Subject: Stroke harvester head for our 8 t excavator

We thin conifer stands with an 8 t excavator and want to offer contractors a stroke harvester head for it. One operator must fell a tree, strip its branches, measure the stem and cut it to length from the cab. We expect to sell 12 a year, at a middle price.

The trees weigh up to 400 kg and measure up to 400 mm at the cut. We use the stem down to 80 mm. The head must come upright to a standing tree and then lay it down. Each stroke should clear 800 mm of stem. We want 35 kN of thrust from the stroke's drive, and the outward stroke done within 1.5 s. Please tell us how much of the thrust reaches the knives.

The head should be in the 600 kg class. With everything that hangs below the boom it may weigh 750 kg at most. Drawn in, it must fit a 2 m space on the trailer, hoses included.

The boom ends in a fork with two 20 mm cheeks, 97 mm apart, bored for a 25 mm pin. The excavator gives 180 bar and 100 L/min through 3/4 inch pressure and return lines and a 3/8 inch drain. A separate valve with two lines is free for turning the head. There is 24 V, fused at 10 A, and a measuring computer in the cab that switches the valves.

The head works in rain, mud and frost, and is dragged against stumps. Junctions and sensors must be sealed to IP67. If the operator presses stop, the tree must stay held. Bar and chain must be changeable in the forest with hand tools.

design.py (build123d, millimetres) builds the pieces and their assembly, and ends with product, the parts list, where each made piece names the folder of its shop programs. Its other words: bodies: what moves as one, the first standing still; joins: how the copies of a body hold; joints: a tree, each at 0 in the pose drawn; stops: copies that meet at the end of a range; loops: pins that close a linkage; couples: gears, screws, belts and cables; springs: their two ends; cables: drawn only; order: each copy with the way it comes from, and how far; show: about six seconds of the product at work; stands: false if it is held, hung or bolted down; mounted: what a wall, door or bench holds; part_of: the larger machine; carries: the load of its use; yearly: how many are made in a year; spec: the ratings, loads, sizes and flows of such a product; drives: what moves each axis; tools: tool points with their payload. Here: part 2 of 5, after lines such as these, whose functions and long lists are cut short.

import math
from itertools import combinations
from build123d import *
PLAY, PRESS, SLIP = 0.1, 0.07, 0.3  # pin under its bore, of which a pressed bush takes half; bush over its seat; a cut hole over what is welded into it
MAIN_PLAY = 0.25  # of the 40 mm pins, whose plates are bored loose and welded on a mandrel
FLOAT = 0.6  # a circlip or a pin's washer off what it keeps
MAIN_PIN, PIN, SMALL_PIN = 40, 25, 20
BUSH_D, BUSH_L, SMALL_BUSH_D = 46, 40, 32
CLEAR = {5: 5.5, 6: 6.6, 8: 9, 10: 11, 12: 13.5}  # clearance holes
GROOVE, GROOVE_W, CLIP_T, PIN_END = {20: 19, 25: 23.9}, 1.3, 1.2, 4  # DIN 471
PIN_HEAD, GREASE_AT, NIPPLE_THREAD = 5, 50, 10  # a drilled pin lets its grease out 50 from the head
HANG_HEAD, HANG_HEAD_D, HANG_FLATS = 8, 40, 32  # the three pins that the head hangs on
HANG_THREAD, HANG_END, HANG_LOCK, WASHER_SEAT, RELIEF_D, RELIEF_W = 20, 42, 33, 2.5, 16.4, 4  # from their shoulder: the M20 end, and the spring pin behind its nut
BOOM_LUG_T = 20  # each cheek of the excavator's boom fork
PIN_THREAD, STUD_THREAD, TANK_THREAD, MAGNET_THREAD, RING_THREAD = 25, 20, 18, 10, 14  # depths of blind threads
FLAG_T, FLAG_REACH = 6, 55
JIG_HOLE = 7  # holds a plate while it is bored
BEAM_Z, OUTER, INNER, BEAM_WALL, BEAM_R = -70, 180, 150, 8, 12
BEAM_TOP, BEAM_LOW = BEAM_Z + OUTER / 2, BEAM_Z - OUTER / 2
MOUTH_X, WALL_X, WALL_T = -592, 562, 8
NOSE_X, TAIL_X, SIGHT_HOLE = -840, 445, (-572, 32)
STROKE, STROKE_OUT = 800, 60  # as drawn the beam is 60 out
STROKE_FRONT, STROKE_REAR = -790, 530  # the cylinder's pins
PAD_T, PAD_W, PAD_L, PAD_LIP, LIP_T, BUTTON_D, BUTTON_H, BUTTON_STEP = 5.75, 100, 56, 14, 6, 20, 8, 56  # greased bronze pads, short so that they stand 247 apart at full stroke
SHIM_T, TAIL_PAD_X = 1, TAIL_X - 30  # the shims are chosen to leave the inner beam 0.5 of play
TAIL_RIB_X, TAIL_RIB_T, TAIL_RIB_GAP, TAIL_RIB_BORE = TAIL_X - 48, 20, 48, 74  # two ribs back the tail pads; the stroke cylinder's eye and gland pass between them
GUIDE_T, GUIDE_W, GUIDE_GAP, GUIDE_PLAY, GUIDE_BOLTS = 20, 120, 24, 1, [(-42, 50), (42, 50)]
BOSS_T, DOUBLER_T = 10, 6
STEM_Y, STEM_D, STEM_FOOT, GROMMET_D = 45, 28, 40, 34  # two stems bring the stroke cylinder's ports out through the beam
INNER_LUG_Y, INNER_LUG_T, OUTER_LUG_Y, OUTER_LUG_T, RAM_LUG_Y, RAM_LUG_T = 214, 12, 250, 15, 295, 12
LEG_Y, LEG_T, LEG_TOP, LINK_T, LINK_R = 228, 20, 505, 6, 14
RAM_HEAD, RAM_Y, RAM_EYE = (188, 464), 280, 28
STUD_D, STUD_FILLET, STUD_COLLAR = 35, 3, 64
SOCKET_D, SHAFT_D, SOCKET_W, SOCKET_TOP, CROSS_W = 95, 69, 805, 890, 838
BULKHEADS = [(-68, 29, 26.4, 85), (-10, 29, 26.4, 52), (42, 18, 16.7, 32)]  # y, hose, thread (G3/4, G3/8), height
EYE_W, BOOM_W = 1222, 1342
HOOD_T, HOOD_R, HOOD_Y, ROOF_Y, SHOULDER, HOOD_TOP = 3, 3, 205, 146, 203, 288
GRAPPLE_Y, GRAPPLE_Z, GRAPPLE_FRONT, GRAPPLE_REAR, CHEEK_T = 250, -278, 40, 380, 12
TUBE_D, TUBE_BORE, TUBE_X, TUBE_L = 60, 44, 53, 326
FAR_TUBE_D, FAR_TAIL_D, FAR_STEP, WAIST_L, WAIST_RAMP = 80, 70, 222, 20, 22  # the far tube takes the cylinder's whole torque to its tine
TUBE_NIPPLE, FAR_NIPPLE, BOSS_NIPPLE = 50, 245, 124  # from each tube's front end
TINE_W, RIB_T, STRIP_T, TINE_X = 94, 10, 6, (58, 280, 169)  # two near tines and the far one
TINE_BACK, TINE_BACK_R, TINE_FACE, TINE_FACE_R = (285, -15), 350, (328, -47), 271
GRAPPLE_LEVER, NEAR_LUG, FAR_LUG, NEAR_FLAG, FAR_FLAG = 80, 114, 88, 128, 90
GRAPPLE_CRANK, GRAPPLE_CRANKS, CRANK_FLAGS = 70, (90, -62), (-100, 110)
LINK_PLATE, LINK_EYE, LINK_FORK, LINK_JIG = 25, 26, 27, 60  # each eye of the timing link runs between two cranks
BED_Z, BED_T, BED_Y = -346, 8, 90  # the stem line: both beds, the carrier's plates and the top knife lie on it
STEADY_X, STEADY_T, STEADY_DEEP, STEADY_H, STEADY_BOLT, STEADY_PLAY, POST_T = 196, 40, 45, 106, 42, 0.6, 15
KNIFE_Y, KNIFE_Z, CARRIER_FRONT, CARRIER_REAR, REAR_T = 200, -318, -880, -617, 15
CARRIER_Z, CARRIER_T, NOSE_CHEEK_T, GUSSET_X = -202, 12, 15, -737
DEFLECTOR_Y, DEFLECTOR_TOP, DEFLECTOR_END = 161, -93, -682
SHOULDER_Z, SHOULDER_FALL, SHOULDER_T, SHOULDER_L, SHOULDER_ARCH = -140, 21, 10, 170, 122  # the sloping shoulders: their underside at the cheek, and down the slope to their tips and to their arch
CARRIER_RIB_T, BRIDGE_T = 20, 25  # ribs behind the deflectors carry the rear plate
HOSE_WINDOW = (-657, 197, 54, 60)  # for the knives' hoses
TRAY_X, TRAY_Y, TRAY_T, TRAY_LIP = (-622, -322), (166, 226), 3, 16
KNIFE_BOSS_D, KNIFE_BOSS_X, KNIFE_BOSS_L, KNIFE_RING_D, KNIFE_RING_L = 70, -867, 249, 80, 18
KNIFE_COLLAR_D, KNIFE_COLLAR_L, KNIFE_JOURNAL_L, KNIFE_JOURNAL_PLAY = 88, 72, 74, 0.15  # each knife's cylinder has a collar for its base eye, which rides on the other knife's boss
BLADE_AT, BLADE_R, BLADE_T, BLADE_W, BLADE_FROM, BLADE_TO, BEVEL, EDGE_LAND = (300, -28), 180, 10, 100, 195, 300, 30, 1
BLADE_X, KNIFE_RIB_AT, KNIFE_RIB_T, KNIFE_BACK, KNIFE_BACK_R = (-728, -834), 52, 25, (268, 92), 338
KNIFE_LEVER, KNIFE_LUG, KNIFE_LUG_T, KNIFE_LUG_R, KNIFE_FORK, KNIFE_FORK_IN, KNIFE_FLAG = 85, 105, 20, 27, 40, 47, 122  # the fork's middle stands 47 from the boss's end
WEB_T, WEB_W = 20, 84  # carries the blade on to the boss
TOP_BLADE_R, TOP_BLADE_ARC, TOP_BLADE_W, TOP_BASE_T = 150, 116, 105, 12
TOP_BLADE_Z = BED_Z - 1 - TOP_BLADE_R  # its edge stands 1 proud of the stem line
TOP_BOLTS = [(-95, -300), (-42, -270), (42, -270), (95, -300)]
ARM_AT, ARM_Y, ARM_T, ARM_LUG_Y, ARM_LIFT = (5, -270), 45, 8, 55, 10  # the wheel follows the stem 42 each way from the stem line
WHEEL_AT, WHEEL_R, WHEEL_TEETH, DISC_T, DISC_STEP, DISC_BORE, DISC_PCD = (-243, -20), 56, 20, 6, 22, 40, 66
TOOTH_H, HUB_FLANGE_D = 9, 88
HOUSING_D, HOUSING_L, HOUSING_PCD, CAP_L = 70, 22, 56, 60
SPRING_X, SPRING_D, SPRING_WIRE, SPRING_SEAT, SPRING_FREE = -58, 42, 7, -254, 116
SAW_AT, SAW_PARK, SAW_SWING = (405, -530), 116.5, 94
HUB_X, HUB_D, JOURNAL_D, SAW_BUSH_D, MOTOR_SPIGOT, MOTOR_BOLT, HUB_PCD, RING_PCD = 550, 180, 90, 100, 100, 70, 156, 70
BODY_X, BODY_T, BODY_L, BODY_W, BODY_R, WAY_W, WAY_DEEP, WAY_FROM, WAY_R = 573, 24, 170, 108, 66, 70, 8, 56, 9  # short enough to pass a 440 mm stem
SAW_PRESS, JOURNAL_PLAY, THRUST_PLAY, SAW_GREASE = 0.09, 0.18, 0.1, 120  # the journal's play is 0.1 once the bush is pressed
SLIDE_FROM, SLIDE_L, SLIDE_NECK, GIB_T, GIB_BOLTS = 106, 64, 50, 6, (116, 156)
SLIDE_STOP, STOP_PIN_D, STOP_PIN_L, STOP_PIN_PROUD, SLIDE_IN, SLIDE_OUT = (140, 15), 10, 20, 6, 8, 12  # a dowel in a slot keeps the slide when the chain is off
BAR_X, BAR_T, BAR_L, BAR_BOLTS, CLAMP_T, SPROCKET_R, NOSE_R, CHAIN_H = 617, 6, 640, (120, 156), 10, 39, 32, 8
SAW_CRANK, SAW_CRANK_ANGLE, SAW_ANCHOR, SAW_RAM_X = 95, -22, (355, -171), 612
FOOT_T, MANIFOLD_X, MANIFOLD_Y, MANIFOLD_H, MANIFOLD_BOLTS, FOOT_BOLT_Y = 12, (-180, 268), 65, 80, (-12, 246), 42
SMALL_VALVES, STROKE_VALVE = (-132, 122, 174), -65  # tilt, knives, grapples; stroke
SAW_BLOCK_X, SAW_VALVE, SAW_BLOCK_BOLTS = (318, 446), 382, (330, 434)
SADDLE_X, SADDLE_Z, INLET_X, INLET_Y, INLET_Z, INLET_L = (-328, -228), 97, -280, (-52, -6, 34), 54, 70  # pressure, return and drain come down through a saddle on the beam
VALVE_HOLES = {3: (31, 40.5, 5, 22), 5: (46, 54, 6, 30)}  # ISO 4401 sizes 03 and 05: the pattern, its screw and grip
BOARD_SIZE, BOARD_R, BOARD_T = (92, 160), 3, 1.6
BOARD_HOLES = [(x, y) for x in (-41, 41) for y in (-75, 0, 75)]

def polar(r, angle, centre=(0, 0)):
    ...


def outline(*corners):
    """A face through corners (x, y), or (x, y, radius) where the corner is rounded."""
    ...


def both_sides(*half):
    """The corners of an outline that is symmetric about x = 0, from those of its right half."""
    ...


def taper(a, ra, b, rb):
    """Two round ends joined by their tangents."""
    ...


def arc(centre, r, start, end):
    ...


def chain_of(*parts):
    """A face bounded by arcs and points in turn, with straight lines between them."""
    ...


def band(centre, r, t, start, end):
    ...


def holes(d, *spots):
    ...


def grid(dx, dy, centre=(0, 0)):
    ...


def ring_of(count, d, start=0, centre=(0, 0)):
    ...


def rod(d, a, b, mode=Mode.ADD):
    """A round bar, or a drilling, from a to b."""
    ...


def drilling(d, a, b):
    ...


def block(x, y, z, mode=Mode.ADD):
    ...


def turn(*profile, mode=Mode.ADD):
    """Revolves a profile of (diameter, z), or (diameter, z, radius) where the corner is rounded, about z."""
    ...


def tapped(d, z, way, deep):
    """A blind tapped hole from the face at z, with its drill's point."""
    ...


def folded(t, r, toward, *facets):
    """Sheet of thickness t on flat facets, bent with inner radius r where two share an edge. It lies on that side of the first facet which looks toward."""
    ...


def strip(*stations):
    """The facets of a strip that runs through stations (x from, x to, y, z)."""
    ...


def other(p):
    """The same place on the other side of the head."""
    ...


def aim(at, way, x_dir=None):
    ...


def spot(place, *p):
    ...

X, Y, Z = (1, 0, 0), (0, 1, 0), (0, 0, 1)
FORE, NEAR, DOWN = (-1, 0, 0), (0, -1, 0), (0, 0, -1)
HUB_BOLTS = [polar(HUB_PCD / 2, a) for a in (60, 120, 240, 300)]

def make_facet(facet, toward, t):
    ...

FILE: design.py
def make_mouth_shim():
    with BuildPart() as shim:
        add(folded(SHIM_T, 0.8, Z, *[[(x, -PAD_W / 2, z), (x, PAD_W / 2, z), (u, PAD_W / 2, w), (u, -PAD_W / 2, w)] for x, z, u, w in ((PAD_L, PAD_T, LIP_T, PAD_T), (LIP_T, PAD_T, LIP_T, PAD_T + PAD_LIP))]))
    return shim.part


def make_tail_shim():
    with BuildPart() as shim:
        with BuildSketch():
            RectangleRounded(PAD_L, PAD_W, 3)
            holes(BUTTON_D + 1, (0, -BUTTON_STEP / 2), (0, BUTTON_STEP / 2))
        extrude(amount=SHIM_T)
    return shim.part


def make_tail_rib():
    y = (INNER - SLIP) / 2 - BEAM_WALL
    with BuildPart() as rib:
        with BuildSketch():
            add(outline(*both_sides((y, TAIL_RIB_GAP / 2), (y, y, BEAM_R - BEAM_WALL))))
            holes(TAIL_RIB_BORE, (0, 0))
            holes(8, *GUIDE_BOLTS)
        extrude(amount=TAIL_RIB_T)
    return rib.part


def make_barrel_guide():  # two halves on the tail ribs slide along the stroke cylinder and keep it straight
    with BuildPart() as guide:
        with BuildSketch():
            add(outline(*both_sides((GUIDE_W / 2, GUIDE_GAP / 2, 3), (GUIDE_W / 2, GUIDE_W / 2, 6))))
            holes(STROKE_RAM.tube + GUIDE_PLAY, (0, 0))
            holes(CLEAR[8], *GUIDE_BOLTS)
        extrude(amount=GUIDE_T)
    return guide.part


def make_tail_pad():
    with BuildPart() as pad:
        block((-PAD_L / 2, PAD_L / 2), (-PAD_W / 2, PAD_W / 2), (-PAD_T, 0))
        with BuildSketch():
            with GridLocations(0, BUTTON_STEP, 1, 2):
                Circle((BUTTON_D - PLAY) / 2)
        extrude(amount=BUTTON_H)
    return pad.part


def make_nose_cap():
    with BuildPart() as cap:
        with BuildSketch():
            RectangleRounded(INNER - 6, INNER - 6, BEAM_R - 3)
        extrude(amount=6)
    return cap.part


def make_nose_strap():
    with BuildPart() as strap:
        with BuildSketch():
            RectangleRounded(130, 112, 10)
        extrude(amount=6)
    return strap.part


CARRIER_TOP, CARRIER_IN, CARRIER_END, BRIDGE_X = CARRIER_Z + CARRIER_T, CARRIER_FRONT + CHEEK_T, CARRIER_REAR + REAR_T, GUSSET_X + CHEEK_T


def make_nose_cheek():
    with BuildPart() as cheek:
        with BuildSketch():
            add(outline((CARRIER_IN, CARRIER_TOP), (BRIDGE_X + BRIDGE_T, CARRIER_TOP), (BRIDGE_X + BRIDGE_T, -14, 10), (NOSE_X, -14, 10), (CARRIER_IN, -58)))
            holes(PIN, (STROKE_FRONT, BEAM_Z))
        extrude(amount=NOSE_CHEEK_T)
    return cheek.part


KNIFE_PINS = [(-KNIFE_Y, KNIFE_Z), (KNIFE_Y, KNIFE_Z)]
KNIFE_FLAG_BOLTS = [polar(FLAG_REACH, a, pin) for a, pin in zip((KNIFE_FLAG, 180 - KNIFE_FLAG), KNIFE_PINS)]


def make_carrier_front():
    with BuildPart() as plate:
        with BuildSketch():
            add(outline(*both_sides((102, -52, 16), (134, -122, 25), (208, -140, 30), (256, -196, 40), (266, -392, 62), (150, -392, 40), (70, BED_Z, 90))))
            holes(MAIN_PIN, *KNIFE_PINS)
            holes(10, *KNIFE_FLAG_BOLTS)
            holes(12, *TOP_BOLTS)
        extrude(amount=CHEEK_T)
    return plate.part


def make_carrier_rear():
    with BuildPart() as plate:
        with BuildSketch():
            add(outline(*both_sides((254, CARRIER_Z), (272, -386, 62), (150, -386, 50), (70, BED_Z, 90))))
            holes(MAIN_PIN, *KNIFE_PINS)
            holes(JIG_HOLE, *KNIFE_FLAG_BOLTS)
        extrude(amount=REAR_T)
    return plate.part


CHEEK_Y = INNER / 2 + NOSE_CHEEK_T


def make_carrier_deck():
    half = [(CARRIER_IN, CHEEK_Y), (GUSSET_X, CHEEK_Y), (GUSSET_X, 258), (CARRIER_END, 258)]
    with BuildPart() as deck:
        with BuildSketch():
            add(outline(*half, *[other(c) for c in reversed(half)]))
            with Locations(HOSE_WINDOW[:2]):
                RectangleRounded(*HOSE_WINDOW[2:], 14, mode=Mode.SUBTRACT)
        extrude(amount=CARRIER_T)
    return deck.part


SHOULDER_SLOPE = Plane(Pos(0, -CHEEK_Y, SHOULDER_Z) * Rot(SHOULDER_FALL, 0, 0))


def make_sloping_shoulder():
    """Roofs the bay between the front plate and the gusset; its edge is arched over the knife's boss."""
    tip, front, rear = -SHOULDER_L, CARRIER_IN + 8, GUSSET_X - 8
    with BuildPart() as shoulder:
        with BuildSketch():
            add(chain_of((GUSSET_X, 0), (CARRIER_IN, 0), (CARRIER_IN, tip), Edge.make_three_point_arc((front, tip), ((front + rear) / 2, -SHOULDER_ARCH), (rear, tip)), (GUSSET_X, tip)))
        extrude(amount=SHOULDER_T)
    return shoulder.part


def make_carrier_gusset():
    y = CHEEK_Y
    with BuildPart() as gusset:
        with BuildSketch():
            add(outline((-y, CARRIER_TOP), (-y, -18), (-y - 14, -18), (-255, CARRIER_TOP + 4), (-255, CARRIER_TOP)))
        extrude(amount=CHEEK_T)
    return gusset.part


def make_carrier_bridge():  # between the cheeks, under the beam
    with BuildPart() as bridge:
        with BuildSketch():
            add(outline(*both_sides((INNER / 2, CARRIER_TOP), (INNER / 2, BEAM_Z - INNER / 2))))
        extrude(amount=BRIDGE_T)
    return bridge.part


def make_carrier_shoulder():  # ties a rib to its cheek
    cheek, rib = CHEEK_Y, DEFLECTOR_Y - CARRIER_RIB_T
    with BuildPart() as shoulder:
        with BuildSketch():
            add(outline((-cheek, CARRIER_TOP), (-cheek, DEFLECTOR_TOP), (-rib, DEFLECTOR_TOP), (-rib, CARRIER_TOP)))
        extrude(amount=BRIDGE_T)
    return shoulder.part


def make_carrier_rib():
    with BuildPart() as rib:
        with BuildSketch():
            add(outline((BRIDGE_X, CARRIER_TOP), (CARRIER_END, CARRIER_TOP), (CARRIER_END, CARRIER_TOP + 12), (DEFLECTOR_END, DEFLECTOR_TOP), (BRIDGE_X, DEFLECTOR_TOP)))
        extrude(amount=CARRIER_RIB_T)
    return rib.part


def make_hose_tray():  # the knives' rolling loop lies down in it
    floor, lip = CARRIER_TOP + TRAY_T, CARRIER_TOP + TRAY_T + TRAY_LIP
    with BuildPart() as tray:
        add(folded(TRAY_T, HOOD_R, NEAR, *strip((*TRAY_X, TRAY_Y[0], lip), (*TRAY_X, TRAY_Y[0], floor), (*TRAY_X, TRAY_Y[1], floor), (*TRAY_X, TRAY_Y[1], lip))))
    return tray.part


DEFLECTOR = [(BRIDGE_X, -247, CARRIER_TOP), (-606, -247, CARRIER_TOP), (DEFLECTOR_END, -DEFLECTOR_Y, DEFLECTOR_TOP), (BRIDGE_X, -DEFLECTOR_Y, DEFLECTOR_TOP)]


def make_deflector():
    return make_facet(DEFLECTOR, NEAR, 6)


# ---- Knives

def make_blade(r, sweep, width):
    """A rolled blade about z, its edge at z = 0 on the inside."""
    rise = (BLADE_T - EDGE_LAND) / math.tan(math.radians(BEVEL))
    with BuildPart() as blade:
        with BuildSketch(Plane.XZ):
            add(outline((r, 0), (r + EDGE_LAND, 0), (r + BLADE_T, rise), (r + BLADE_T, width), (r, width)))
        revolve(axis=Axis.Z, revolution_arc=sweep)
    return blade.part


def make_knife_blade():
    return make_blade(BLADE_R, BLADE_TO - BLADE_FROM, BLADE_W)


def make_top_blade():
    return make_blade(TOP_BLADE_R, TOP_BLADE_ARC, TOP_BLADE_W)


def make_top_base():
    with BuildPart() as base:
        with BuildSketch():
            add(chain_of(arc((0, TOP_BLADE_Z), TOP_BLADE_R + BLADE_T, 40, 140), (-124, -285), (-55, -245), (55, -245), (124, -285)))
            holes(CLEAR[12], *TOP_BOLTS)
        extrude(amount=TOP_BASE_T)
    return base.part


def make_top_gusset():
    x, z = CARRIER_FRONT - TOP_BASE_T, TOP_BLADE_Z + TOP_BLADE_R + BLADE_T
    with BuildPart() as gusset:
        with BuildSketch():
            add(outline((x, z), (x, -255), (x - 10, -255), (x - 72, z + 10), (x - 72, z)))
        extrude(amount=CHEEK_T)
    return gusset.part


def make_pivot_tube(length, nipple, *outside):
    with BuildPart() as tube:
        turn(*outside, (BUSH_D + 2, length), (BUSH_D, length - 1), (BUSH_D, length - BUSH_L), (TUBE_BORE, length - BUSH_L), (TUBE_BORE, BUSH_L), (BUSH_D, BUSH_L), (BUSH_D, 1), (BUSH_D + 2, 0))
        drilling(8, (0, 0, nipple), (-60, 0, nipple))
    return tube.part


def make_knife_boss():
    journal, ring = KNIFE_BOSS_D - KNIFE_JOURNAL_PLAY, KNIFE_JOURNAL_L + KNIFE_RING_L
    return make_pivot_tube(KNIFE_BOSS_L, BOSS_NIPPLE, (journal - 2, 0), (journal, 1), (journal, KNIFE_JOURNAL_L), (KNIFE_RING_D, KNIFE_JOURNAL_L), (KNIFE_RING_D, ring), (KNIFE_BOSS_D, ring), (KNIFE_BOSS_D, KNIFE_BOSS_L))


KNIFE_EYE, KNIFE_SEAT_R = polar(KNIFE_LEVER, KNIFE_LUG), (KNIFE_BOSS_D + SLIP) / 2
WEB_END = polar(BLADE_R + BLADE_T, BLADE_FROM, BLADE_AT)
WEB_ANGLE = math.degrees(math.atan2(WEB_END[1], WEB_END[0]))


def make_knife_rib():
    """Broad at the boss, which it is seated under, and tapering to the blade's tip."""
    with BuildPart() as rib:
        with BuildSketch():
            add(chain_of(arc(KNIFE_BACK, KNIFE_BACK_R, 197, 293), arc(BLADE_AT, BLADE_R + BLADE_T, BLADE_TO - 1, BLADE_FROM), arc((0, 0), KNIFE_SEAT_R, WEB_ANGLE, -175)))
        extrude(amount=KNIFE_RIB_T)
    return rib.part


def make_knife_web():
    with BuildPart() as web:
        with BuildSketch():
            add(outline((KNIFE_BOSS_D / 2, 0), (math.hypot(*WEB_END), 0), (math.hypot(*WEB_END), WEB_W), (KNIFE_BOSS_D / 2, WEB_W)))
        extrude(amount=WEB_T)
    return web.part


def make_knife_lug():
    foot = KNIFE_SEAT_R + 12
    with BuildPart() as lug:
        with BuildSketch():
            add(taper((0, 0), foot, (KNIFE_LEVER, 0), KNIFE_LUG_R))
            add(outline((0, 0), polar(2 * foot, 75), (-2 * foot, 2 * foot), (-2 * foot, -2 * foot), polar(2 * foot, -75)), mode=Mode.SUBTRACT)
            holes(2 * KNIFE_SEAT_R, (0, 0))
            holes(PIN, (KNIFE_LEVER, 0))
        extrude(amount=KNIFE_LUG_T)
    return lug.part


def make_lever(bore, ring, reach, end, t, flag=None, slit=None):
    """A plate on a tube, ring wide round it. flag: the way to a flag's bolt; slit: the corners of a cut through the ring."""
    with BuildPart() as lever:
        with BuildSketch():
            add(taper((0, 0), bore / 2 + ring, (reach, 0), end))
            if flag:
                add(taper((reach, 0), end - 2, polar(FLAG_REACH, flag, (reach, 0)), 17))
                add(taper((0, 0), bore / 2 + ring - 2, polar(FLAG_REACH, flag, (reach, 0)), 17))
                holes(10, polar(FLAG_REACH, flag, (reach, 0)))
            if slit:
                add(outline(*slit), mode=Mode.SUBTRACT)
            holes(bore + SLIP, (0, 0))
            holes(PIN, (reach, 0))
        extrude(amount=t)
    return lever.part


NEAR_CRANK, FAR_CRANK = [polar(GRAPPLE_CRANK, angle) for angle in GRAPPLE_CRANKS]
GRAPPLE_EYES = (NEAR_CRANK[0] - GRAPPLE_Y, GRAPPLE_Z + NEAR_CRANK[1]), (GRAPPLE_Y - FAR_CRANK[0], GRAPPLE_Z + FAR_CRANK[1])
LINK_L = math.dist(*GRAPPLE_EYES)


def make_grapple_link():
    with BuildPart() as link:
        with BuildSketch():
            with Locations((LINK_L / 2, 0)):
                Rectangle(LINK_L, 24)
            with Locations((0, 0), (LINK_L, 0)):
                Circle(LINK_EYE)
            holes(SMALL_BUSH_D, (0, 0), (LINK_L, 0))
            holes(JIG_HOLE, (LINK_JIG, 0), (LINK_L - LINK_JIG, 0))
        extrude(amount=LINK_PLATE)
        for x, out in ((0, -LINK_EYE), (LINK_L, LINK_EYE)):  # a nipple in each end
            drilling(8, (x, 0, LINK_PLATE / 2), (x + out, 0, LINK_PLATE / 2))
    return link.part


# ---- Grapples

def make_grapple_tube():
    return make_pivot_tube(TUBE_L, TUBE_NIPPLE, (TUBE_D, 0), (TUBE_D, TUBE_L))


WAIST_AT = TINE_X[0] + TINE_W / 2 - TUBE_X
WAIST = [(FAR_TUBE_D, WAIST_AT - WAIST_L / 2 - WAIST_RAMP), (TUBE_D, WAIST_AT - WAIST_L / 2), (TUBE_D, WAIST_AT + WAIST_L / 2), (FAR_TUBE_D, WAIST_AT + WAIST_L / 2 + WAIST_RAMP)]


def make_far_grapple_tube():  # waisted between its lugs, where the barrel passes and nothing is welded
    return make_pivot_tube(TUBE_L, FAR_NIPPLE, (FAR_TUBE_D, 0), *WAIST, (FAR_TUBE_D, FAR_STEP), (FAR_TAIL_D, FAR_STEP + 10), (FAR_TAIL_D, TUBE_L))


NEAR_EYE, FAR_EYE = polar(GRAPPLE_LEVER, NEAR_LUG), polar(GRAPPLE_LEVER, FAR_LUG)
TINE_GAP = TINE_W - 2 * RIB_T


def make_rib(eye=None, end=0, flag=None, tube=TUBE_D):
    with BuildPart() as rib:
        with BuildSketch():
            add(chain_of(arc(TINE_BACK, TINE_BACK_R, 175, 292), (430, -316), arc(TINE_FACE, TINE_FACE_R, 289, 183), (36, 22), (-30, 36)))
            Circle(tube / 2 + 14)
            if eye:
                add(taper((0, 0), 42, eye, end))
                if flag:
                    add(taper(eye, end - 2, polar(FLAG_REACH, flag, eye), 17))
                    holes(10, polar(FLAG_REACH, flag, eye))
                holes(PIN, eye)
            holes(tube + SLIP, (0, 0))
        extrude(amount=RIB_T)
    return rib.part


def make_tine_rib():
    return make_rib()


def make_far_tine_rib():
    return make_rib(tube=FAR_TUBE_D)


def make_lug_rib():
    return make_rib(NEAR_EYE, 28, NEAR_LUG + NEAR_FLAG)


def make_crank_rib():
    return make_rib(polar(GRAPPLE_CRANK, GRAPPLE_CRANKS[0]), 26)


def make_grapple_lug():
    return make_lever(FAR_TUBE_D, 8, GRAPPLE_LEVER, 28, RIB_T, FAR_FLAG)


def make_grapple_crank():
    return make_lever(FAR_TAIL_D, 12, GRAPPLE_CRANK, 24, RIB_T, CRANK_FLAGS[1])


CAP_OUT, CAP_UP = 56, 3.2  # the tine's cap reaches from its tube to its back strip


def make_crank_cheek():  # stands beside the crank rib, slit for the tine's cap
    slit = [(CAP_UP - SLIP, 0), (CAP_UP + STRIP_T + SLIP, 0), (CAP_UP + STRIP_T + SLIP, CAP_OUT), (CAP_UP - SLIP, CAP_OUT)]
    return make_lever(TUBE_D, 12, GRAPPLE_CRANK, 26, RIB_T, CRANK_FLAGS[0], slit)


BACK_STRIP = (TINE_BACK, TINE_BACK_R - 5 - STRIP_T, 177, 290)  # centre, inner radius, from, to
FACE_STRIP = (TINE_FACE, TINE_FACE_R + 4, 185, 286)


def make_tine_strip(_, r, start, end):
    with BuildPart() as rolled:
        with BuildSketch():
            add(band((0, 0), r, STRIP_T, 0, end - start))
        extrude(amount=TINE_GAP)
    return rolled.part


def make_tine_back():
    return make_tine_strip(*BACK_STRIP)


def make_tine_face():
    return make_tine_strip(*FACE_STRIP)


def make_tine_cap(tube=TUBE_D):
    with BuildPart() as cap:
        with BuildSketch():
            Rectangle(CAP_OUT - tube / 2, TINE_GAP, align=Align.MIN)
        extrude(amount=STRIP_T)
    return cap.part


def make_far_tine_cap():
    return make_tine_cap(FAR_TUBE_D)


def make_steady_half():
    with BuildPart() as half:
        with BuildSketch():
            add(outline((0, -STEADY_H / 2), (STEADY_DEEP, -STEADY_H / 2), (STEADY_DEEP, STEADY_H / 2), (0, STEADY_H / 2)))
            holes(TUBE_D + STEADY_PLAY, (0, 0))
        extrude(amount=STEADY_T)
        for d, y in ((CLEAR[10], -STEADY_BOLT), (8, 0), (CLEAR[10], STEADY_BOLT)):
            drilling(d, (0, y, STEADY_T / 2), (STEADY_DEEP, y, STEADY_T / 2))
    return half.part


def make_thrust_ring():
    with BuildPart() as ring:
        with BuildSketch():
            Circle(38)
            holes(TUBE_D + SLIP, (0, 0))
        extrude(amount=6)
    return ring.part


# ---- Pins and bushes

def make_bush(bore, d, length, press=PRESS):
    with BuildPart() as bush:
        turn((bore + 1, 0), (d - 1, 0), (d + press, 1.5), (d + press, length - 1.5), (d - 1, length), (bore + 1, length), (bore, length - 0.5), (bore, 0.5))
    return bush.part


def make_pivot_bush():
    return make_bush(MAIN_PIN, BUSH_D, BUSH_L)


def make_tilt_bush():
    return make_bush(MAIN_PIN, BUSH_D, LEG_T)


ARM_TUBE_D, ARM_TUBE_BORE, ARM_TUBE_L, ARM_BUSH_L = 45, 29, 2 * ARM_LUG_Y - 1, 25


def make_arm_bush():
    return make_bush(PIN, SMALL_BUSH_D, ARM_BUSH_L)


def make_link_bush():
    with BuildPart() as bush:
        add(make_bush(PIN, SMALL_BUSH_D, LINK_PLATE))
        drilling(4, (0, 0, LINK_PLATE / 2), (SMALL_BUSH_D, 0, LINK_PLATE / 2))
    return bush.part


def make_saw_bush():
    with BuildPart() as bush:
        add(make_bush(JOURNAL_D, SAW_BUSH_D, BODY_T, SAW_PRESS))
        drilling(5, (0, 0, BODY_T / 2), (*polar(SAW_BUSH_D, SAW_GREASE), BODY_T / 2))
    return bush.part


def clip_end(d, grip):
    """The profile of a pin's far end, with its circlip groove."""
    z, end = grip + FLOAT, grip + FLOAT + GROOVE_W + PIN_END
    return (d - PLAY, z), (GROOVE[d], z), (GROOVE[d], z + GROOVE_W), (d - PLAY, z + GROOVE_W), (d - PLAY, end - 1), (d - PLAY - 2, end), (0, end)


def grease_way(face, at):
    """From a nipple's thread in the end face at z = face along the pin, and out of it at z = at."""
    turn((0, face), (8, face), (8, face + NIPPLE_THREAD), (7, face + NIPPLE_THREAD), (7, at + 4), (0, at + 6.1), mode=Mode.SUBTRACT)
    drilling(4, (0, 0, at), (MAIN_PIN, 0, at))


def make_headed_pin(grip, head=34, greased=0):
    with BuildPart() as pin:
        turn((0, -PIN_HEAD), (head - 2, -PIN_HEAD), (head, 1 - PIN_HEAD), (head, 0), (PIN - PLAY, 0), *clip_end(PIN, grip))
        if greased:
            grease_way(-PIN_HEAD, greased)
    return pin.part


STROKE_GRIP, KNIFE_GRIP, ARM_GRIP, EYE_GRIP = OUTER + 2 * BOSS_T, KNIFE_FORK + 2 * KNIFE_LUG_T, 2 * (ARM_LUG_Y + CHEEK_T), SOCKET_D
LINK_GRIP, BOOM_GRIP = LINK_FORK + 2 * RIB_T, EYE_GRIP + 2 * (BOOM_LUG_T + 1)


def make_stroke_pin():
    return make_headed_pin(STROKE_GRIP, greased=GREASE_AT)


def make_knife_ram_pin():
    return make_headed_pin(KNIFE_GRIP)


def make_arm_pin():
    return make_headed_pin(ARM_GRIP)


def make_hanging_pin(grip):
    """A flat of its head keeps it from turning; a lock nut draws a washer onto its shoulder, and a spring pin stands behind the nut."""
    shoulder, relief, end = grip + FLOAT, grip + FLOAT + WASHER_SEAT, grip + FLOAT + HANG_END
    with BuildPart() as pin:
        turn((0, -HANG_HEAD), (HANG_HEAD_D - 2, -HANG_HEAD), (HANG_HEAD_D, 1 - HANG_HEAD), (HANG_HEAD_D, 0), (PIN - PLAY, 0), (PIN - PLAY, shoulder - 0.5), (PIN - 1, shoulder),
             (HANG_THREAD, shoulder), (HANG_THREAD, relief), (RELIEF_D, relief), (RELIEF_D, relief + RELIEF_W), (HANG_THREAD, relief + RELIEF_W), (HANG_THREAD, end - 2), (HANG_THREAD - 4, end), (0, end))
        block((-HANG_HEAD_D, HANG_HEAD_D), (-HANG_FLATS / 2, HANG_FLATS / 2), (-HANG_HEAD, end), Mode.INTERSECT)
        grease_way(-HANG_HEAD, GREASE_AT)
        drilling(6, (0, -PIN, shoulder + HANG_LOCK), (0, PIN, shoulder + HANG_LOCK))
    return pin.part


def make_rotator_pin():
    return make_hanging_pin(EYE_GRIP)


def make_boom_pin():  # through the hanger and both cheeks of the boom's fork
    return make_hanging_pin(BOOM_GRIP)


def make_stud(d, seat, collar, grip):
    with BuildPart() as stud:
        turn((0, -seat), (d - PLAY - 2, -seat), (d - PLAY, 1 - seat), (d - PLAY, 0), (d + 9, 0), (d + 9, collar), (d - PLAY, collar), *clip_end(d, collar + grip))
    return stud.part


SAW_EYE = 24


def make_anchor_stud():
    return make_stud(SMALL_PIN, WALL_T, SAW_RAM_X - SAW_EYE / 2 - WALL_X - WALL_T, SAW_EYE)


def make_crank_stud():
    return make_stud(SMALL_PIN, BODY_T - 2, SAW_RAM_X - SAW_EYE / 2 - BODY_X - BODY_T, SAW_EYE)


PROUD = FLAG_T + 4  # a flag pin's end stands this far out of its lug


def shank(d):
    return d - (MAIN_PLAY if d == MAIN_PIN else PLAY)


def make_flag_pin(d, length, thread=0, greased=0):
    with BuildPart() as pin:
        turn((0, -PROUD), (shank(d) - 2, -PROUD), (shank(d), 1 - PROUD), (shank(d), length - 1), (shank(d) - 2, length), (0, length))
        if thread:
            tapped(thread, length, -1, PIN_THREAD)
        if greased:
            grease_way(-PROUD, greased)
    return pin.part


TILT_GREASE = OUTER_LUG_Y + OUTER_LUG_T - LEG_Y - LEG_T / 2


def make_tilt_pin():
    return make_flag_pin(MAIN_PIN, OUTER_LUG_Y + OUTER_LUG_T - INNER_LUG_Y, greased=TILT_GREASE)


def make_ram_pin():
    return make_flag_pin(PIN, RAM_LUG_Y + RAM_LUG_T - OUTER_LUG_Y)


def make_grapple_ram_pin():
    return make_flag_pin(PIN, TINE_W + 1)


def make_grapple_link_pin():
    return make_flag_pin(PIN, LINK_GRIP + 1)


def make_grapple_pin():
    return make_flag_pin(MAIN_PIN, GRAPPLE_REAR + CHEEK_T - GRAPPLE_FRONT + 0.3, 12)

def make_knife_pin():
    return make_flag_pin(MAIN_PIN, CARRIER_END - CARRIER_FRONT + 0.3, 12)


def make_flag(d):
    with BuildPart() as flag:
        with BuildSketch():
            add(taper((0, 0), d / 2 + 11, (FLAG_REACH, 0), 15))
            holes(shank(d) + SLIP, (0, 0))
            holes(CLEAR[10], (FLAG_REACH, 0))
        extrude(amount=FLAG_T)
    return flag.part


def make_main_flag():
    return make_flag(MAIN_PIN)


def make_ram_flag():
    return make_flag(PIN)


END_WASHER_T = 5


def make_plain_disc(d, bore, t):
    with BuildPart() as disc:
        with BuildSketch():
            Circle(d / 2)
            holes(bore, (0, 0))
        extrude(amount=t)
    return disc.part


def make_end_washer():
    return make_plain_disc(56, CLEAR[12], END_WASHER_T)


def make_stud_washer():
    return make_plain_disc(48, CLEAR[10], END_WASHER_T)


# ---- Measuring wheel

HOUSING_BOLTS, DISC_BOLTS = ring_of(3, HOUSING_PCD, 90), ring_of(3, DISC_PCD, 90)
BEARING_W, BEARING_FLOAT = 12, 0.5  # the float takes up the welded arm's width
BEARING_Z = HOUSING_L - BEARING_W - BEARING_FLOAT
SHAFT_HALF = ARM_Y + ARM_T + BEARING_Z


def make_arm_plate():
    heel, lift = GRAPPLE_FRONT - ARM_AT[0], math.radians(ARM_LIFT)  # the heel's two corners are the arm's stops
    with BuildPart() as plate:
        with BuildSketch():
            add(outline(*[((heel - abs(v) * math.sin(lift)) / math.cos(lift), v) for v in (-35, 42)], (-80, 48, 20), (-301, 38, 54), (-301, -60, 40), (-60, -42, 40)))
            holes(ARM_TUBE_D + SLIP, (0, 0))
            holes(36, WHEEL_AT)
            holes(6, *[(WHEEL_AT[0] + u, WHEEL_AT[1] + v) for u, v in HOUSING_BOLTS])
        extrude(amount=ARM_T)
    return plate.part


def make_arm_tube():
    a, b = ARM_BUSH_L, ARM_TUBE_L - ARM_BUSH_L
    with BuildPart() as tube:
        turn((ARM_TUBE_D, 0), (ARM_TUBE_D, ARM_TUBE_L), (SMALL_BUSH_D + 1, ARM_TUBE_L), (SMALL_BUSH_D, ARM_TUBE_L - 0.5), (SMALL_BUSH_D, b), (ARM_TUBE_BORE, b), (ARM_TUBE_BORE, a), (SMALL_BUSH_D, a), (SMALL_BUSH_D, 0.5), (SMALL_BUSH_D + 1, 0))
        drilling(8, (0, 0, ARM_TUBE_L / 2), (-ARM_TUBE_D, 0, ARM_TUBE_L / 2))
    return tube.part


def make_spring_seat():
    with BuildPart() as seat:
        with BuildSketch():
            Rectangle(64, 2 * ARM_Y)
        extrude(amount=ARM_T)
    return seat.part


def make_wheel_spring():
    with BuildPart() as spring:
        bore, length = SPRING_D - 2 * SPRING_WIRE, BEAM_LOW - SPRING_SEAT
        turn((bore, 0), (SPRING_D, 0), (SPRING_D, length), (bore, length))
    return spring.part


def make_wheel_disc():
    step = 360 / WHEEL_TEETH
    with BuildPart() as disc:
        with BuildSketch():
            add(outline(*[corner for k in range(WHEEL_TEETH) for corner in (polar(WHEEL_R, k * step - 0.7), polar(WHEEL_R, k * step + 0.7), (*polar(WHEEL_R - TOOTH_H, (k + 0.5) * step), 2))]))
            holes(DISC_BORE + SLIP, (0, 0))
            holes(CLEAR[8], *DISC_BOLTS)
        extrude(amount=DISC_T)
    return disc.part


SPACER_T = DISC_STEP - DISC_T - 1  # 15 mm plate
DISC_Z = [k * (DISC_T + SPACER_T) for k in range(3)]
WHEEL_STACK, HUB_FLANGE, HUB_TAIL = DISC_Z[2] + DISC_T, 10, 8


def make_wheel_spacer():
    with BuildPart() as spacer:
        with BuildSketch():
            Circle(HUB_FLANGE_D / 2)
            holes(DISC_BORE + SLIP, (0, 0))
            holes(CLEAR[8], *DISC_BOLTS)
        extrude(amount=SPACER_T)
    return spacer.part


def make_wheel_hub():
    with BuildPart() as hub:
        end = WHEEL_STACK + 16
        turn((PIN + 1, -HUB_FLANGE), (HUB_FLANGE_D, -HUB_FLANGE), (HUB_FLANGE_D, 0), (DISC_BORE, 0), (DISC_BORE, end - 1), (DISC_BORE - 2, end), (PIN + 1, end), (PIN, end - 0.5), (PIN, 0.5 - HUB_FLANGE))
        for u, v in DISC_BOLTS:
            drilling(8, (u, v, -HUB_FLANGE), (u, v, 0))
        drilling(6, (0, -DISC_BORE, WHEEL_STACK + HUB_TAIL), (0, DISC_BORE, WHEEL_STACK + HUB_TAIL))
    return hub.part


def make_wheel_shaft():  # seats for two 6004 bearings
    end, seat = SHAFT_HALF + BEARING_W, 20.01
    with BuildPart() as shaft:
        turn((0, -end), (seat - 1, -end), (seat, 0.5 - end), (seat, -SHAFT_HALF), (PIN - 0.04, -SHAFT_HALF), (PIN - 0.04, SHAFT_HALF), (seat, SHAFT_HALF), (seat, end - 0.5), (seat - 1, end), (0, end))
        drilling(6, (0, -PIN, WHEEL_STACK / 2 + HUB_TAIL), (0, PIN, WHEEL_STACK / 2 + HUB_TAIL))
        tapped(6, end, -1, MAGNET_THREAD)
    return shaft.part


def make_bearing_housing():  # for a 6004 bearing
    with BuildPart() as housing:
        floor = BEARING_Z - BEARING_FLOAT
        turn((36, 0), (HOUSING_D, 0), (HOUSING_D, HOUSING_L - 1), (HOUSING_D - 2, HOUSING_L), (43, HOUSING_L), (42, HOUSING_L - 0.5), (42, floor), (36, floor))
        for u, v in HOUSING_BOLTS:
            drilling(CLEAR[6], (u, v, 0), (u, v, HOUSING_L))
    return housing.part


CAP_T, CAP_D, SENSOR_D, CAP_PORT, CAP_PORT_Z = 6, 45, 30, 25, 44


def make_encoder_cap():
    with BuildPart() as cap:
        turn((SENSOR_D, 0), (HOUSING_D, 0), (HOUSING_D, CAP_T), (CAP_D, CAP_T), (CAP_D, CAP_L - 2), (CAP_D - 4, CAP_L), (0, CAP_L), (0, CAP_L - 6), (SENSOR_D, CAP_L - 6))
        for u, v in HOUSING_BOLTS:
            drilling(CLEAR[6], (u, v, 0), (u, v, CAP_T))
        drilling(12, (0, 0, CAP_PORT_Z), (*polar(CAP_D, CAP_PORT), CAP_PORT_Z))
    return cap.part


def make_bearing_cover():
    with BuildPart() as cover:
        turn((0, CAP_T), (HOUSING_D, CAP_T), (HOUSING_D, 0), (SENSOR_D, 0), (SENSOR_D, 2), (0, 2))
        for u, v in HOUSING_BOLTS:
            drilling(CLEAR[6], (u, v, 0), (u, v, CAP_T))
    return cover.part


# ---- Saw unit

RING_X, RING_T, RING_BOLTS = BODY_X + BODY_T + THRUST_PLAY, 5, ring_of(4, RING_PCD, 45)
SAW_EYE_AT = polar(SAW_CRANK, SAW_CRANK_ANGLE - SAW_PARK)
GIB_Y, PLUNGER_BOLTS = WAY_W / 2 + 9, [(WAY_FROM + 14, s * 20) for s in (-1, 1)]


def make_saw_hub():  # two-bolt motor flange with a 100 mm spigot
    flange, step, end = WALL_X - HUB_X, BODY_X - HUB_X - THRUST_PLAY, RING_X - HUB_X
    with BuildPart() as hub:
        turn((MOTOR_SPIGOT + 1, 0), (HUB_D, 0), (HUB_D, flange), (110, flange), (110, step), (JOURNAL_D - JOURNAL_PLAY, step), (JOURNAL_D - JOURNAL_PLAY, end - 1), (JOURNAL_D - 2, end), (50, end), (50, 9), (MOTOR_SPIGOT, 9), (MOTOR_SPIGOT, 0.5))
        for d, (u, v) in [(12, (-MOTOR_BOLT, 0)), (12, (MOTOR_BOLT, 0)), *[(CLEAR[8], p) for p in HUB_BOLTS]]:
            drilling(d, (u, v, 0), (u, v, flange))
        with Locations(*[(u, v, end) for u, v in RING_BOLTS]):
            Hole(3, RING_THREAD)
            Hole(2.5, RING_THREAD + 4)
    return hub.part


def make_saw_ring():
    with BuildPart() as ring:
        with BuildSketch():
            Circle(55)
            holes(50, (0, 0))
            holes(CLEAR[6], *RING_BOLTS)
        extrude(amount=RING_T)
    return ring.part


def saw_body_outline():
    y = BODY_W / 2
    with BuildSketch() as shape:
        add(outline((0, -y), (BODY_L, -y, 10), (BODY_L, y, 10), (0, y)))
        add(taper((0, 0), BODY_R, SAW_EYE_AT, 22))
        fillet([v for v in shape.vertices() if abs(abs(v.Y) - y) < 0.01 and 0 < v.X < BODY_R], 15)
    return shape.face()


def make_saw_body():
    shape = saw_body_outline()
    with BuildPart() as body:
        extrude(shape, amount=BODY_T, dir=Z)
        with BuildSketch(Plane.XY.offset(BODY_T)):  # the slide's way
            add(outline((WAY_FROM, -WAY_W / 2, WAY_R), (BODY_L + 1, -WAY_W / 2), (BODY_L + 1, WAY_W / 2), (WAY_FROM, WAY_W / 2, WAY_R)))
        extrude(amount=-WAY_DEEP, mode=Mode.SUBTRACT)
        for d, (u, v) in [(SAW_BUSH_D, (0, 0)), (SMALL_PIN, SAW_EYE_AT), (STOP_PIN_D, SLIDE_STOP), *[(6, (u, s * GIB_Y)) for u in GIB_BOLTS for s in (-1, 1)], *[(6, p) for p in PLUNGER_BOLTS]]:
            drilling(d, (u, v, 0), (u, v, BODY_T))
        drilling(8, (0, 0, BODY_T / 2), (*polar(BODY_R, SAW_GREASE), BODY_T / 2))
    return body.part


SLIDE_X = BODY_X + BODY_T - WAY_DEEP
OIL_PORT, OIL_RISER = (138, -SLIDE_NECK / 2, 20), 12
STOP_SLOT, STOP_SLOT_W, STOP_SLOT_DEEP = [(SLIDE_STOP[0] + u, SLIDE_STOP[1]) for u in (-SLIDE_OUT, SLIDE_IN)], STOP_PIN_D + 0.6, STOP_PIN_PROUD + 1


def make_saw_slide():
    with BuildPart() as slide:
        block((SLIDE_FROM, SLIDE_FROM + SLIDE_L), (0.1 - WAY_W / 2, WAY_W / 2 - 0.1), (0, WAY_DEEP - 0.1))
        block((SLIDE_FROM, SLIDE_FROM + SLIDE_L), (-SLIDE_NECK / 2, SLIDE_NECK / 2), (0, BAR_X - SLIDE_X))
        for u in BAR_BOLTS:
            drilling(12, (u, 0, 0), (u, 0, BAR_X - SLIDE_X))
        extrude(taper(STOP_SLOT[0], STOP_SLOT_W / 2, STOP_SLOT[1], STOP_SLOT_W / 2), amount=STOP_SLOT_DEEP, dir=Z, mode=Mode.SUBTRACT)
        drilling(6, OIL_PORT, Vector(OIL_PORT) + (0, 8, 0))  # chain oil goes in at the side and up to the bar
        drilling(5, OIL_PORT, Vector(OIL_PORT) + (0, 20, 0))
        add(Solid.make_cone(2.5, 0, 1.5, Plane(origin=Vector(OIL_PORT) + (0, 20, 0), z_dir=Y)), mode=Mode.SUBTRACT)
        drilling(4, Vector(OIL_PORT) + (0, OIL_RISER, 0), Vector(OIL_PORT) + (0, OIL_RISER, 20))
    return slide.part


def make_slide_gib():
    with BuildPart() as gib:
        with BuildSketch():
            add(outline((SLIDE_FROM, SLIDE_NECK / 2 + 0.5, 3), (BODY_L - 5, SLIDE_NECK / 2 + 0.5, 3), (BODY_L - 5, BODY_W / 2, 3), (SLIDE_FROM, BODY_W / 2, 3)))
            holes(CLEAR[6], *[(u, GIB_Y) for u in GIB_BOLTS])
        extrude(amount=GIB_T)
    return gib.part


def make_bar_clamp():
    with BuildPart() as clamp:
        with BuildSketch():
            with Locations((sum(BAR_BOLTS) / 2, 0)):
                RectangleRounded(SLIDE_L + 2, 62, 12)
            holes(CLEAR[12], *[(u, 0) for u in BAR_BOLTS])
        extrude(amount=CLAMP_T)
    return clamp.part


CATCHER_X, MOTOR_END = 634, 612


def make_chain_catcher():
    return make_plain_disc(98, CLEAR[8], END_WASHER_T)


def make_junction_board():
    with BuildPart() as board:
        with BuildSketch():
            RectangleRounded(*BOARD_SIZE, BOARD_R)
            holes(3.2, *BOARD_HOLES)
        extrude(amount=BOARD_T)
    return board.part


# ---- Bought units

class Ram:
    """A welded double-acting cylinder: the rear pin lies along y at the origin, the rod points to +x, the ports to +z turned by roll."""

    def __init__(self, bore, rod, stroke, closed, eye_w, pin=PIN, roll=0, rod_eye_w=None, base_pin=None, loose_eye=False, collar=False, more=""):
        self.bore, self.rod, self.stroke, self.closed, self.eye_w, self.pin, self.roll, self.loose_eye = bore, rod, stroke, closed, eye_w, pin, roll, loose_eye
        self.rod_eye_w, self.base_pin, self.tube, self.eye = rod_eye_w or eye_w, base_pin or pin, bore + 10, pin + 19
        self.floor, self.piston, self.collar = self.base_pin + 18, 30, collar
        self.gland = self.floor + self.piston + stroke
        self.start, self.end, ports = self.floor - 10, min(closed - pin - 15, self.gland + 92), (self.floor + 18, self.gland - 4)
        if loose_eye:  # a long cushioned gland, and a base eye as wide as the tube
            self.start, self.end, self.eye, ports = self.floor - 14, closed - 50, self.tube, (self.floor + 4, closed - 92)
        self.ports = [Rot(roll, 0, 0) * Pos(x, 0, self.tube / 2 + 8) for x in ports]
        if collar:  # both ports are in a block on it
            self.start, self.ports = KNIFE_COLLAR_D / 2 - 8, [Pos(x, 0, KNIFE_COLLAR_D / 2 + 4) for x in (8, 40)]
        pins = f"{base_pin} and {pin}" if base_pin else pin
        self.name = f"hydraulic cylinder {bore}/{rod} x {stroke}, {closed} closed, eye ends for {pins} mm pins, 180 bar{more}"


TILT_RAM = Ram(50, 25, 175, 400, RAM_EYE, roll=180, base_pin=STUD_D, loose_eye=True)
STROKE_RAM = Ram(50, 36, STROKE, STROKE_REAR - STROKE_FRONT - STROKE_OUT, OUTER - 2 * BEAM_WALL - 2, rod_eye_w=INNER - 2 * BEAM_WALL - 2, more=", cushioned 40 mm at both ends")
KNIFE_RAM = Ram(40, 25, 115, 335, KNIFE_FORK - 2, base_pin=KNIFE_BOSS_D, collar=True, more=", base eye lined with bronze")
GRAPPLE_RAM = Ram(63, 35, 228, 377, TINE_GAP - 2, roll=90)
SAW_RAM = Ram(32, 20, 142, 280, SAW_EYE - 0.5, SMALL_PIN, roll=-90)
PORT, STEM_PORT, STEM_THREAD = 13.2, 21, 14  # G1/4, G1/2


def eye_nipple(r, way, y=0):
    with Locations(aim(Vector(way) * (r - 1) + (0, y, 0), way)):
        add(make_nipple().split(Plane.XY))


def ram_eye(ram, width, way):
    rod(ram.eye, (0, -width / 2, 0), (0, width / 2, 0))
    rod(min(ram.rod + 1, width - 1), (0, 0, 0), (way * (ram.pin + 12), 0, 0))
    if ram is not STROKE_RAM:  # whose eyes are shut in, and greased through their pins
        eye_nipple(ram.eye / 2, DOWN if ram is TILT_RAM else (-way, 0, 0))


def make_barrel(ram):
    with BuildPart() as barrel:
        if ram.collar:
            end = KNIFE_FORK_IN - 1
            rod(KNIFE_COLLAR_D, (0, end - KNIFE_COLLAR_L, 0), (0, end, 0))
            fillet(barrel.edges().filter_by(GeomType.CIRCLE), 3)
            eye_nipple(KNIFE_COLLAR_D / 2, FORE, end - KNIFE_COLLAR_L / 2)
        else:
            ram_eye(ram, ram.eye_w, 1)
        if ram.loose_eye:
            block((10, ram.start), (-ram.eye_w / 2, ram.eye_w / 2), (-27, 27))
        rod(ram.tube, (ram.start, 0, 0), (ram.end, 0, 0))
        if ram is STROKE_RAM:  # both ports are in a block on the base eye; a pipe leads on to the gland
            rod(ram.tube + 10, (ram.gland + 28, 0, 0), (ram.end, 0, 0))
            block((-18, 18), (-STEM_Y - 18, STEM_Y + 18), (0, STEM_FOOT))
            rod(22, (ram.gland - 4, 0, 0), (ram.gland - 4, STEM_Y * 1.25, 0))
            rod(20, (0, STEM_Y, 0), (ram.gland - 4, STEM_Y, 0))
            for y in (-STEM_Y, STEM_Y):
                drilling(STEM_PORT, (0, y, STEM_FOOT - STEM_THREAD - 2), (0, y, STEM_FOOT))
        elif ram.collar:  # a pipe leads on to the gland
            block((-8, 56), (-16, 16), (15, ram.ports[0].position.Z))
            rod(12, (50, 0, ram.tube / 2 + 7), (ram.gland, 0, ram.tube / 2 + 7))
            rod(20, (ram.gland, 0, 0), (ram.gland, 0, ram.tube / 2 + 15))
            for port in ram.ports:
                drilling(PORT, spot(port, 0, 0, -10), spot(port, 0, 0, 0))
        else:
            for port in ram.ports:
                rod(22, spot(port, 0, 0, -18), spot(port, 0, 0, 0))
                drilling(PORT, spot(port, 0, 0, -10), spot(port, 0, 0, 0))
                drilling(6, spot(port, 0, 0, -20), spot(port, 0, 0, 0))
        drilling(ram.bore, (ram.floor, 0, 0), (ram.gland, 0, 0))
        drilling(ram.rod + 0.1, (ram.floor, 0, 0), (ram.end, 0, 0))
        drilling(ram.base_pin, (0, -99, 0), (0, 99, 0))
        if ram.loose_eye:  # chamfered over the stud's fillet
            for s in (-1, 1):
                add(Solid.make_cone(ram.base_pin / 2 + STUD_FILLET, ram.base_pin / 2, STUD_FILLET, Plane(origin=(0, s * ram.eye_w / 2, 0), z_dir=(0, -s, 0))), mode=Mode.SUBTRACT)
    return barrel.part


def make_piston_rod(ram):
    """Its eye is at the origin."""
    piston = ram.floor - ram.closed
    with BuildPart() as piston_rod:
        rod(ram.bore - 0.1, (piston, 0, 0), (piston + ram.piston, 0, 0))
        if ram.loose_eye:
            rod(ram.rod, (piston, 0, 0), (-44, 0, 0))
            rod(16, (-44, 0, 0), (-22, 0, 0))
        else:
            rod(ram.rod, (piston, 0, 0), (-ram.pin, 0, 0))
            ram_eye(ram, ram.rod_eye_w, -1)
            drilling(ram.pin, (0, -99, 0), (0, 99, 0))
    return piston_rod.part


def make_rod_eye():
    with BuildPart() as eye:
        rod(54, (0, -RAM_EYE / 2, 0), (0, RAM_EYE / 2, 0))
        block((-44, 0), (-RAM_EYE / 2 + 1, RAM_EYE / 2 - 1), (-17, 17))
        rod(22, (-30, -RAM_EYE / 2 + 1, 26), (-30, RAM_EYE / 2 - 1, 26))
        drilling(PIN, (0, -99, 0), (0, 99, 0))
        drilling(16, (-44, 0, 0), (-19, 0, 0))
    return eye.part


ROTATOR_PORTS = [aim((-108, y, 1112), (-1, 0, -0.85)) for y in (-10, 10)]


def make_rotator_body():
    low, high = 1015, 1104
    with BuildPart() as body:
        turn((72, 994), (130, 994), (150, low), (176, low), (176, low + 30), (136, low + 30), (136, high), (176, high), (176, high + 26), (128, high + 26), (128, 1182), (0, 1182), (0, 1120), (116, 1120), (116, 1020), (72, 1020))
        for u, v in ring_of(10, 154, 18):  # tie bolts
            rod(17, (u, v, low + 30), (u, v, high))
        with BuildSketch(Plane.XZ):
            add(outline((-48, 1182), (48, 1182), (38, EYE_W + 36, 34), (-38, EYE_W + 36, 34)))
            holes(PIN, (0, EYE_W))
        extrude(amount=27, both=True)
        block((-88, -55), (-42, 42), (high + 26, 1172))  # ports
        for port in ROTATOR_PORTS:
            rod(ROTATOR_HOSE + 5, spot(port, 0, 0, -45), port.position)
            drilling(ROTATOR_HOSE, spot(port, 0, 0, -CRIMP), port.position)
        with BuildSketch(Plane.XY.offset(1172)):  # hose guard
            add(outline((-50, -46), (-50, 46), (-200, 34, 25), (-200, -34, 25)))
        extrude(amount=8)
    return body.part


def make_rotator_shaft():
    with BuildPart() as shaft:
        turn((0, SOCKET_W), (SHAFT_D - 4, SOCKET_W), (SHAFT_D - 0.2, SOCKET_W + 2), (SHAFT_D - 0.2, SOCKET_TOP), (88, SOCKET_TOP), (88, 915), (71.9, 925), (71.9, 1020), (115.9, 1020), (115.9, 1119.9), (0, 1119.9))
        for u, v in ring_of(4, 104, 20):  # plugged through-ports
            rod(24, (0, 0, 972), (u, v, 972))
            with BuildSketch(Plane(origin=(u, v, 972), z_dir=(u, v, 0))):
                RegularPolygon(9.5, 6, major_radius=False)
            extrude(amount=16)
        drilling(PIN, (-SOCKET_D, 0, CROSS_W), (SOCKET_D, 0, CROSS_W))
    return shaft.part


def make_hanger():
    top = BOOM_W - EYE_W
    with BuildPart() as hanger:
        with BuildSketch(Plane.XZ):
            add(taper((0, 0), 34, (0, 62), 30))
        extrude(amount=EYE_GRIP / 2, both=True)
        block((-50, 50), (-28, 28), (-50, 56), Mode.SUBTRACT)
        with BuildSketch(Plane.YZ):
            add(outline((-42, 62), (42, 62), (36, top + 36, 34), (-36, top + 36, 34)))
        extrude(amount=EYE_GRIP / 2 - 12, both=True)
        rod(50, (-EYE_GRIP / 2, 0, top), (EYE_GRIP / 2, 0, top))
        block((-20, 20), (-EYE_GRIP / 2 - HANG_HEAD, -EYE_GRIP / 2), (HANG_FLATS / 2 + 0.3, HANG_FLATS / 2 + 12))  # a ledge for the flat of its pin
        drilling(PIN, (0, -99, 0), (0, 99, 0))
        drilling(PIN, (-99, 0, top), (99, 0, top))
    return hanger.part


def make_saw_motor():
    """Bent-axis piston motor; its flange face is z = 0."""
    bent = Pos(0, 0, -72) * Rot(40, 0, 0)
    with BuildPart() as motor:
        for s in (-1, 1):
            extrude(taper((0, 0), 60, (s * MOTOR_BOLT, 0), 17), amount=14, dir=DOWN)
        turn((0, 8), (MOTOR_SPIGOT - 0.05, 8), (MOTOR_SPIGOT - 0.05, 0), (96, -14), (96, -72), (0, -72))
        with Locations((0, 0, -72)):
            Sphere(47)
        rod(88, spot(bent, 0, 0, 0), spot(bent, 0, 0, -75))
        with Locations(bent * Pos(0, 0, -88)):
            Box(96, 84, 34)
        for u, d in MOTOR_PORTS:
            rod(d, (u, 55, -128), (u, 128, -128))
        drilling(26, (0, 0, -40), (0, 0, 9))
        for s in (-1, 1):
            drilling(CLEAR[12], (s * MOTOR_BOLT, 0, -15), (s * MOTOR_BOLT, 0, 1))
    return motor.part


MOTOR_PORTS, KEY_Z, KEY_L = [(-32, 30), (0, 20), (32, 30)], 46, 25


def key_slot(r0, r1, z):
    extrude(Plane.XZ.offset(-r0) * taper((0, z - KEY_L / 2 + 3), 3, (0, z + KEY_L / 2 - 3), 3), amount=r1 - r0, dir=Y, mode=Mode.SUBTRACT)


def make_motor_shaft():
    end = MOTOR_END - HUB_X
    with BuildPart() as shaft:
        turn((0, -40), (25.9, -40), (25.9, 28), (20, 28), (20, end - 1), (18, end), (0, end))
        key_slot(6.5, 11, KEY_Z)
        drilling(8, (0, 0, end - 22), (0, 0, end))
    return shaft.part


def make_motor_key():
    with BuildPart() as key:
        extrude(Plane.XZ.offset(-6.5) * taper((0, KEY_Z - KEY_L / 2 + 3), 3, (0, KEY_Z + KEY_L / 2 - 3), 3), amount=6, dir=Y)
    return key.part


def make_sprocket():
    """Rim sprocket with twelve pockets for the chain's drive links."""
    chain, end = BAR_X - HUB_X + BAR_T / 2, CATCHER_X - HUB_X
    with BuildPart() as sprocket:
        turn((20, 28), (42, 28), (42, chain - 7), (2 * SPROCKET_R, chain - 7), (2 * SPROCKET_R, chain + 7), (46, chain + 7), (46, end), (20, end))
        block((-3, 3), (0, 12.8), (28, end), Mode.SUBTRACT)
        with BuildSketch(Plane.XY.offset(chain)):
            with PolarLocations(SPROCKET_R, 12):
                Rectangle(14, 12)
        extrude(amount=1.2, both=True, mode=Mode.SUBTRACT)
    return sprocket.part


NOSE_AT = (BAR_L - NOSE_R - CHAIN_H, 0)


def make_saw_bar():
    with BuildPart() as bar:
        with BuildSketch():
            add(taper((0, 0), SPROCKET_R - 0.2, NOSE_AT, NOSE_R - 0.2))
            Rectangle(112, 100, mode=Mode.SUBTRACT)
            holes(CLEAR[12], *[(u, 0) for u in BAR_BOLTS])
            holes(6, (OIL_PORT[0], OIL_PORT[1] + OIL_RISER))  # leads to the chain's groove
        extrude(amount=BAR_T)
        drilling(2 * NOSE_R + 2, (*NOSE_AT, 1.9), (*NOSE_AT, BAR_T - 1.9))
        rod(20, (*NOSE_AT, 0), (*NOSE_AT, BAR_T))
    return bar.part


def make_nose_wheel():
    return make_plain_disc(2 * NOSE_R, 20.06, 2)


def make_saw_chain():
    lean = math.degrees(math.asin((SPROCKET_R - NOSE_R) / NOSE_AT[0]))
    with BuildPart() as chain:
        with BuildSketch():
            add(taper((0, 0), SPROCKET_R + CHAIN_H, NOSE_AT, NOSE_R + CHAIN_H))
            for s in (-1, 1):  # a cutter on every fourth pitch
                with Locations(Pos(*polar(SPROCKET_R + CHAIN_H - 0.5, s * (90 - lean))) * Rot(0, 0, -s * lean + 90 - s * 90)):
                    with Locations(*[(s * (25 + 41 * k), 0) for k in range(14)]):
                        add(outline((-8, 0), (-8, 6), (8, 4), (8, 0)))
            add(taper((0, 0), SPROCKET_R, NOSE_AT, NOSE_R), mode=Mode.SUBTRACT)
        extrude(amount=BAR_T + 2)
    return chain.part


TENSIONER_H, TENSION_PORT = 21, aim((WAY_FROM + 44, -63, 7), (1, -0.1, -0.42))


def make_tensioner():
    with BuildPart() as body:
        block((WAY_FROM + 2, SLIDE_FROM - 8), (-26, 26), (0, TENSIONER_H))
        rod(14, (WAY_FROM + 10, 0, 9), (SLIDE_FROM, 0, 9))  # its plunger, 8 of 20 out, bears on the slide
        knee = Vector(spot(TENSION_PORT, 0, 0, -20))
        rod(12, knee + (0, 40, 0), knee - (0, 7, 0))
        rod(11, knee, TENSION_PORT.position)
        for u, v in PLUNGER_BOLTS:
            drilling(CLEAR[6], (u, v, 0), (u, v, TENSIONER_H))
    return body.part


MANIFOLD_Z = BEAM_TOP + FOOT_T
FERRULE, PIPE_NUT, PORT_Z = 35, 12, (20, 58)
HOSES, MULTICORE = [d for _, d, *_ in BULKHEADS], 12


def hose_port(d, at, way):
    """The outside diameter of a line, and the mouth of its ferrule."""
    return d, aim(Vector(at) + Vector(way).normalized() * FERRULE, way)


def pipe_ports(x, way):
    """Pressure, return and drain pass through both manifolds."""
    return [(d, aim(Vector(x, y, INLET_Z - MANIFOLD_Z) + Vector(way) * PIPE_NUT, way)) for y, d in zip(INLET_Y, HOSES)]


FRONT_PORTS, REAR_PORTS, SAW_INLETS = pipe_ports(MANIFOLD_X[0], FORE), pipe_ports(MANIFOLD_X[1], X), pipe_ports(SAW_BLOCK_X[0], FORE)
TILT_PORTS = [hose_port(14, (MANIFOLD_X[0] + 10, y, MANIFOLD_H), (-2, 0, 3)) for y in (-46, -22)]
SIDE_PORTS = [hose_port(d, (x, s * MANIFOLD_Y, z), (0, s, 0)) for x, s, d in ((SMALL_VALVES[1], 1, 14), (SMALL_VALVES[2], 1, 17), (STROKE_VALVE, -1, 24)) for z in PORT_Z]  # knives, grapples, stroke
SAW_PORTS = [hose_port(d, (x, s * MANIFOLD_Y, z), (0, s, 0)) for x, s, z, d in (
    (372, 1, 20, 24), (410, 1, 40, 24), (338, 1, 20, 18), (336, 1, 62, 14), (362, 1, 62, 14), (430, -1, 62, 10))]  # motor and its drain, saw swing, tensioner


def valve_holes(size, x):
    return grid(*VALVE_HOLES[size][:2], (x, 0))
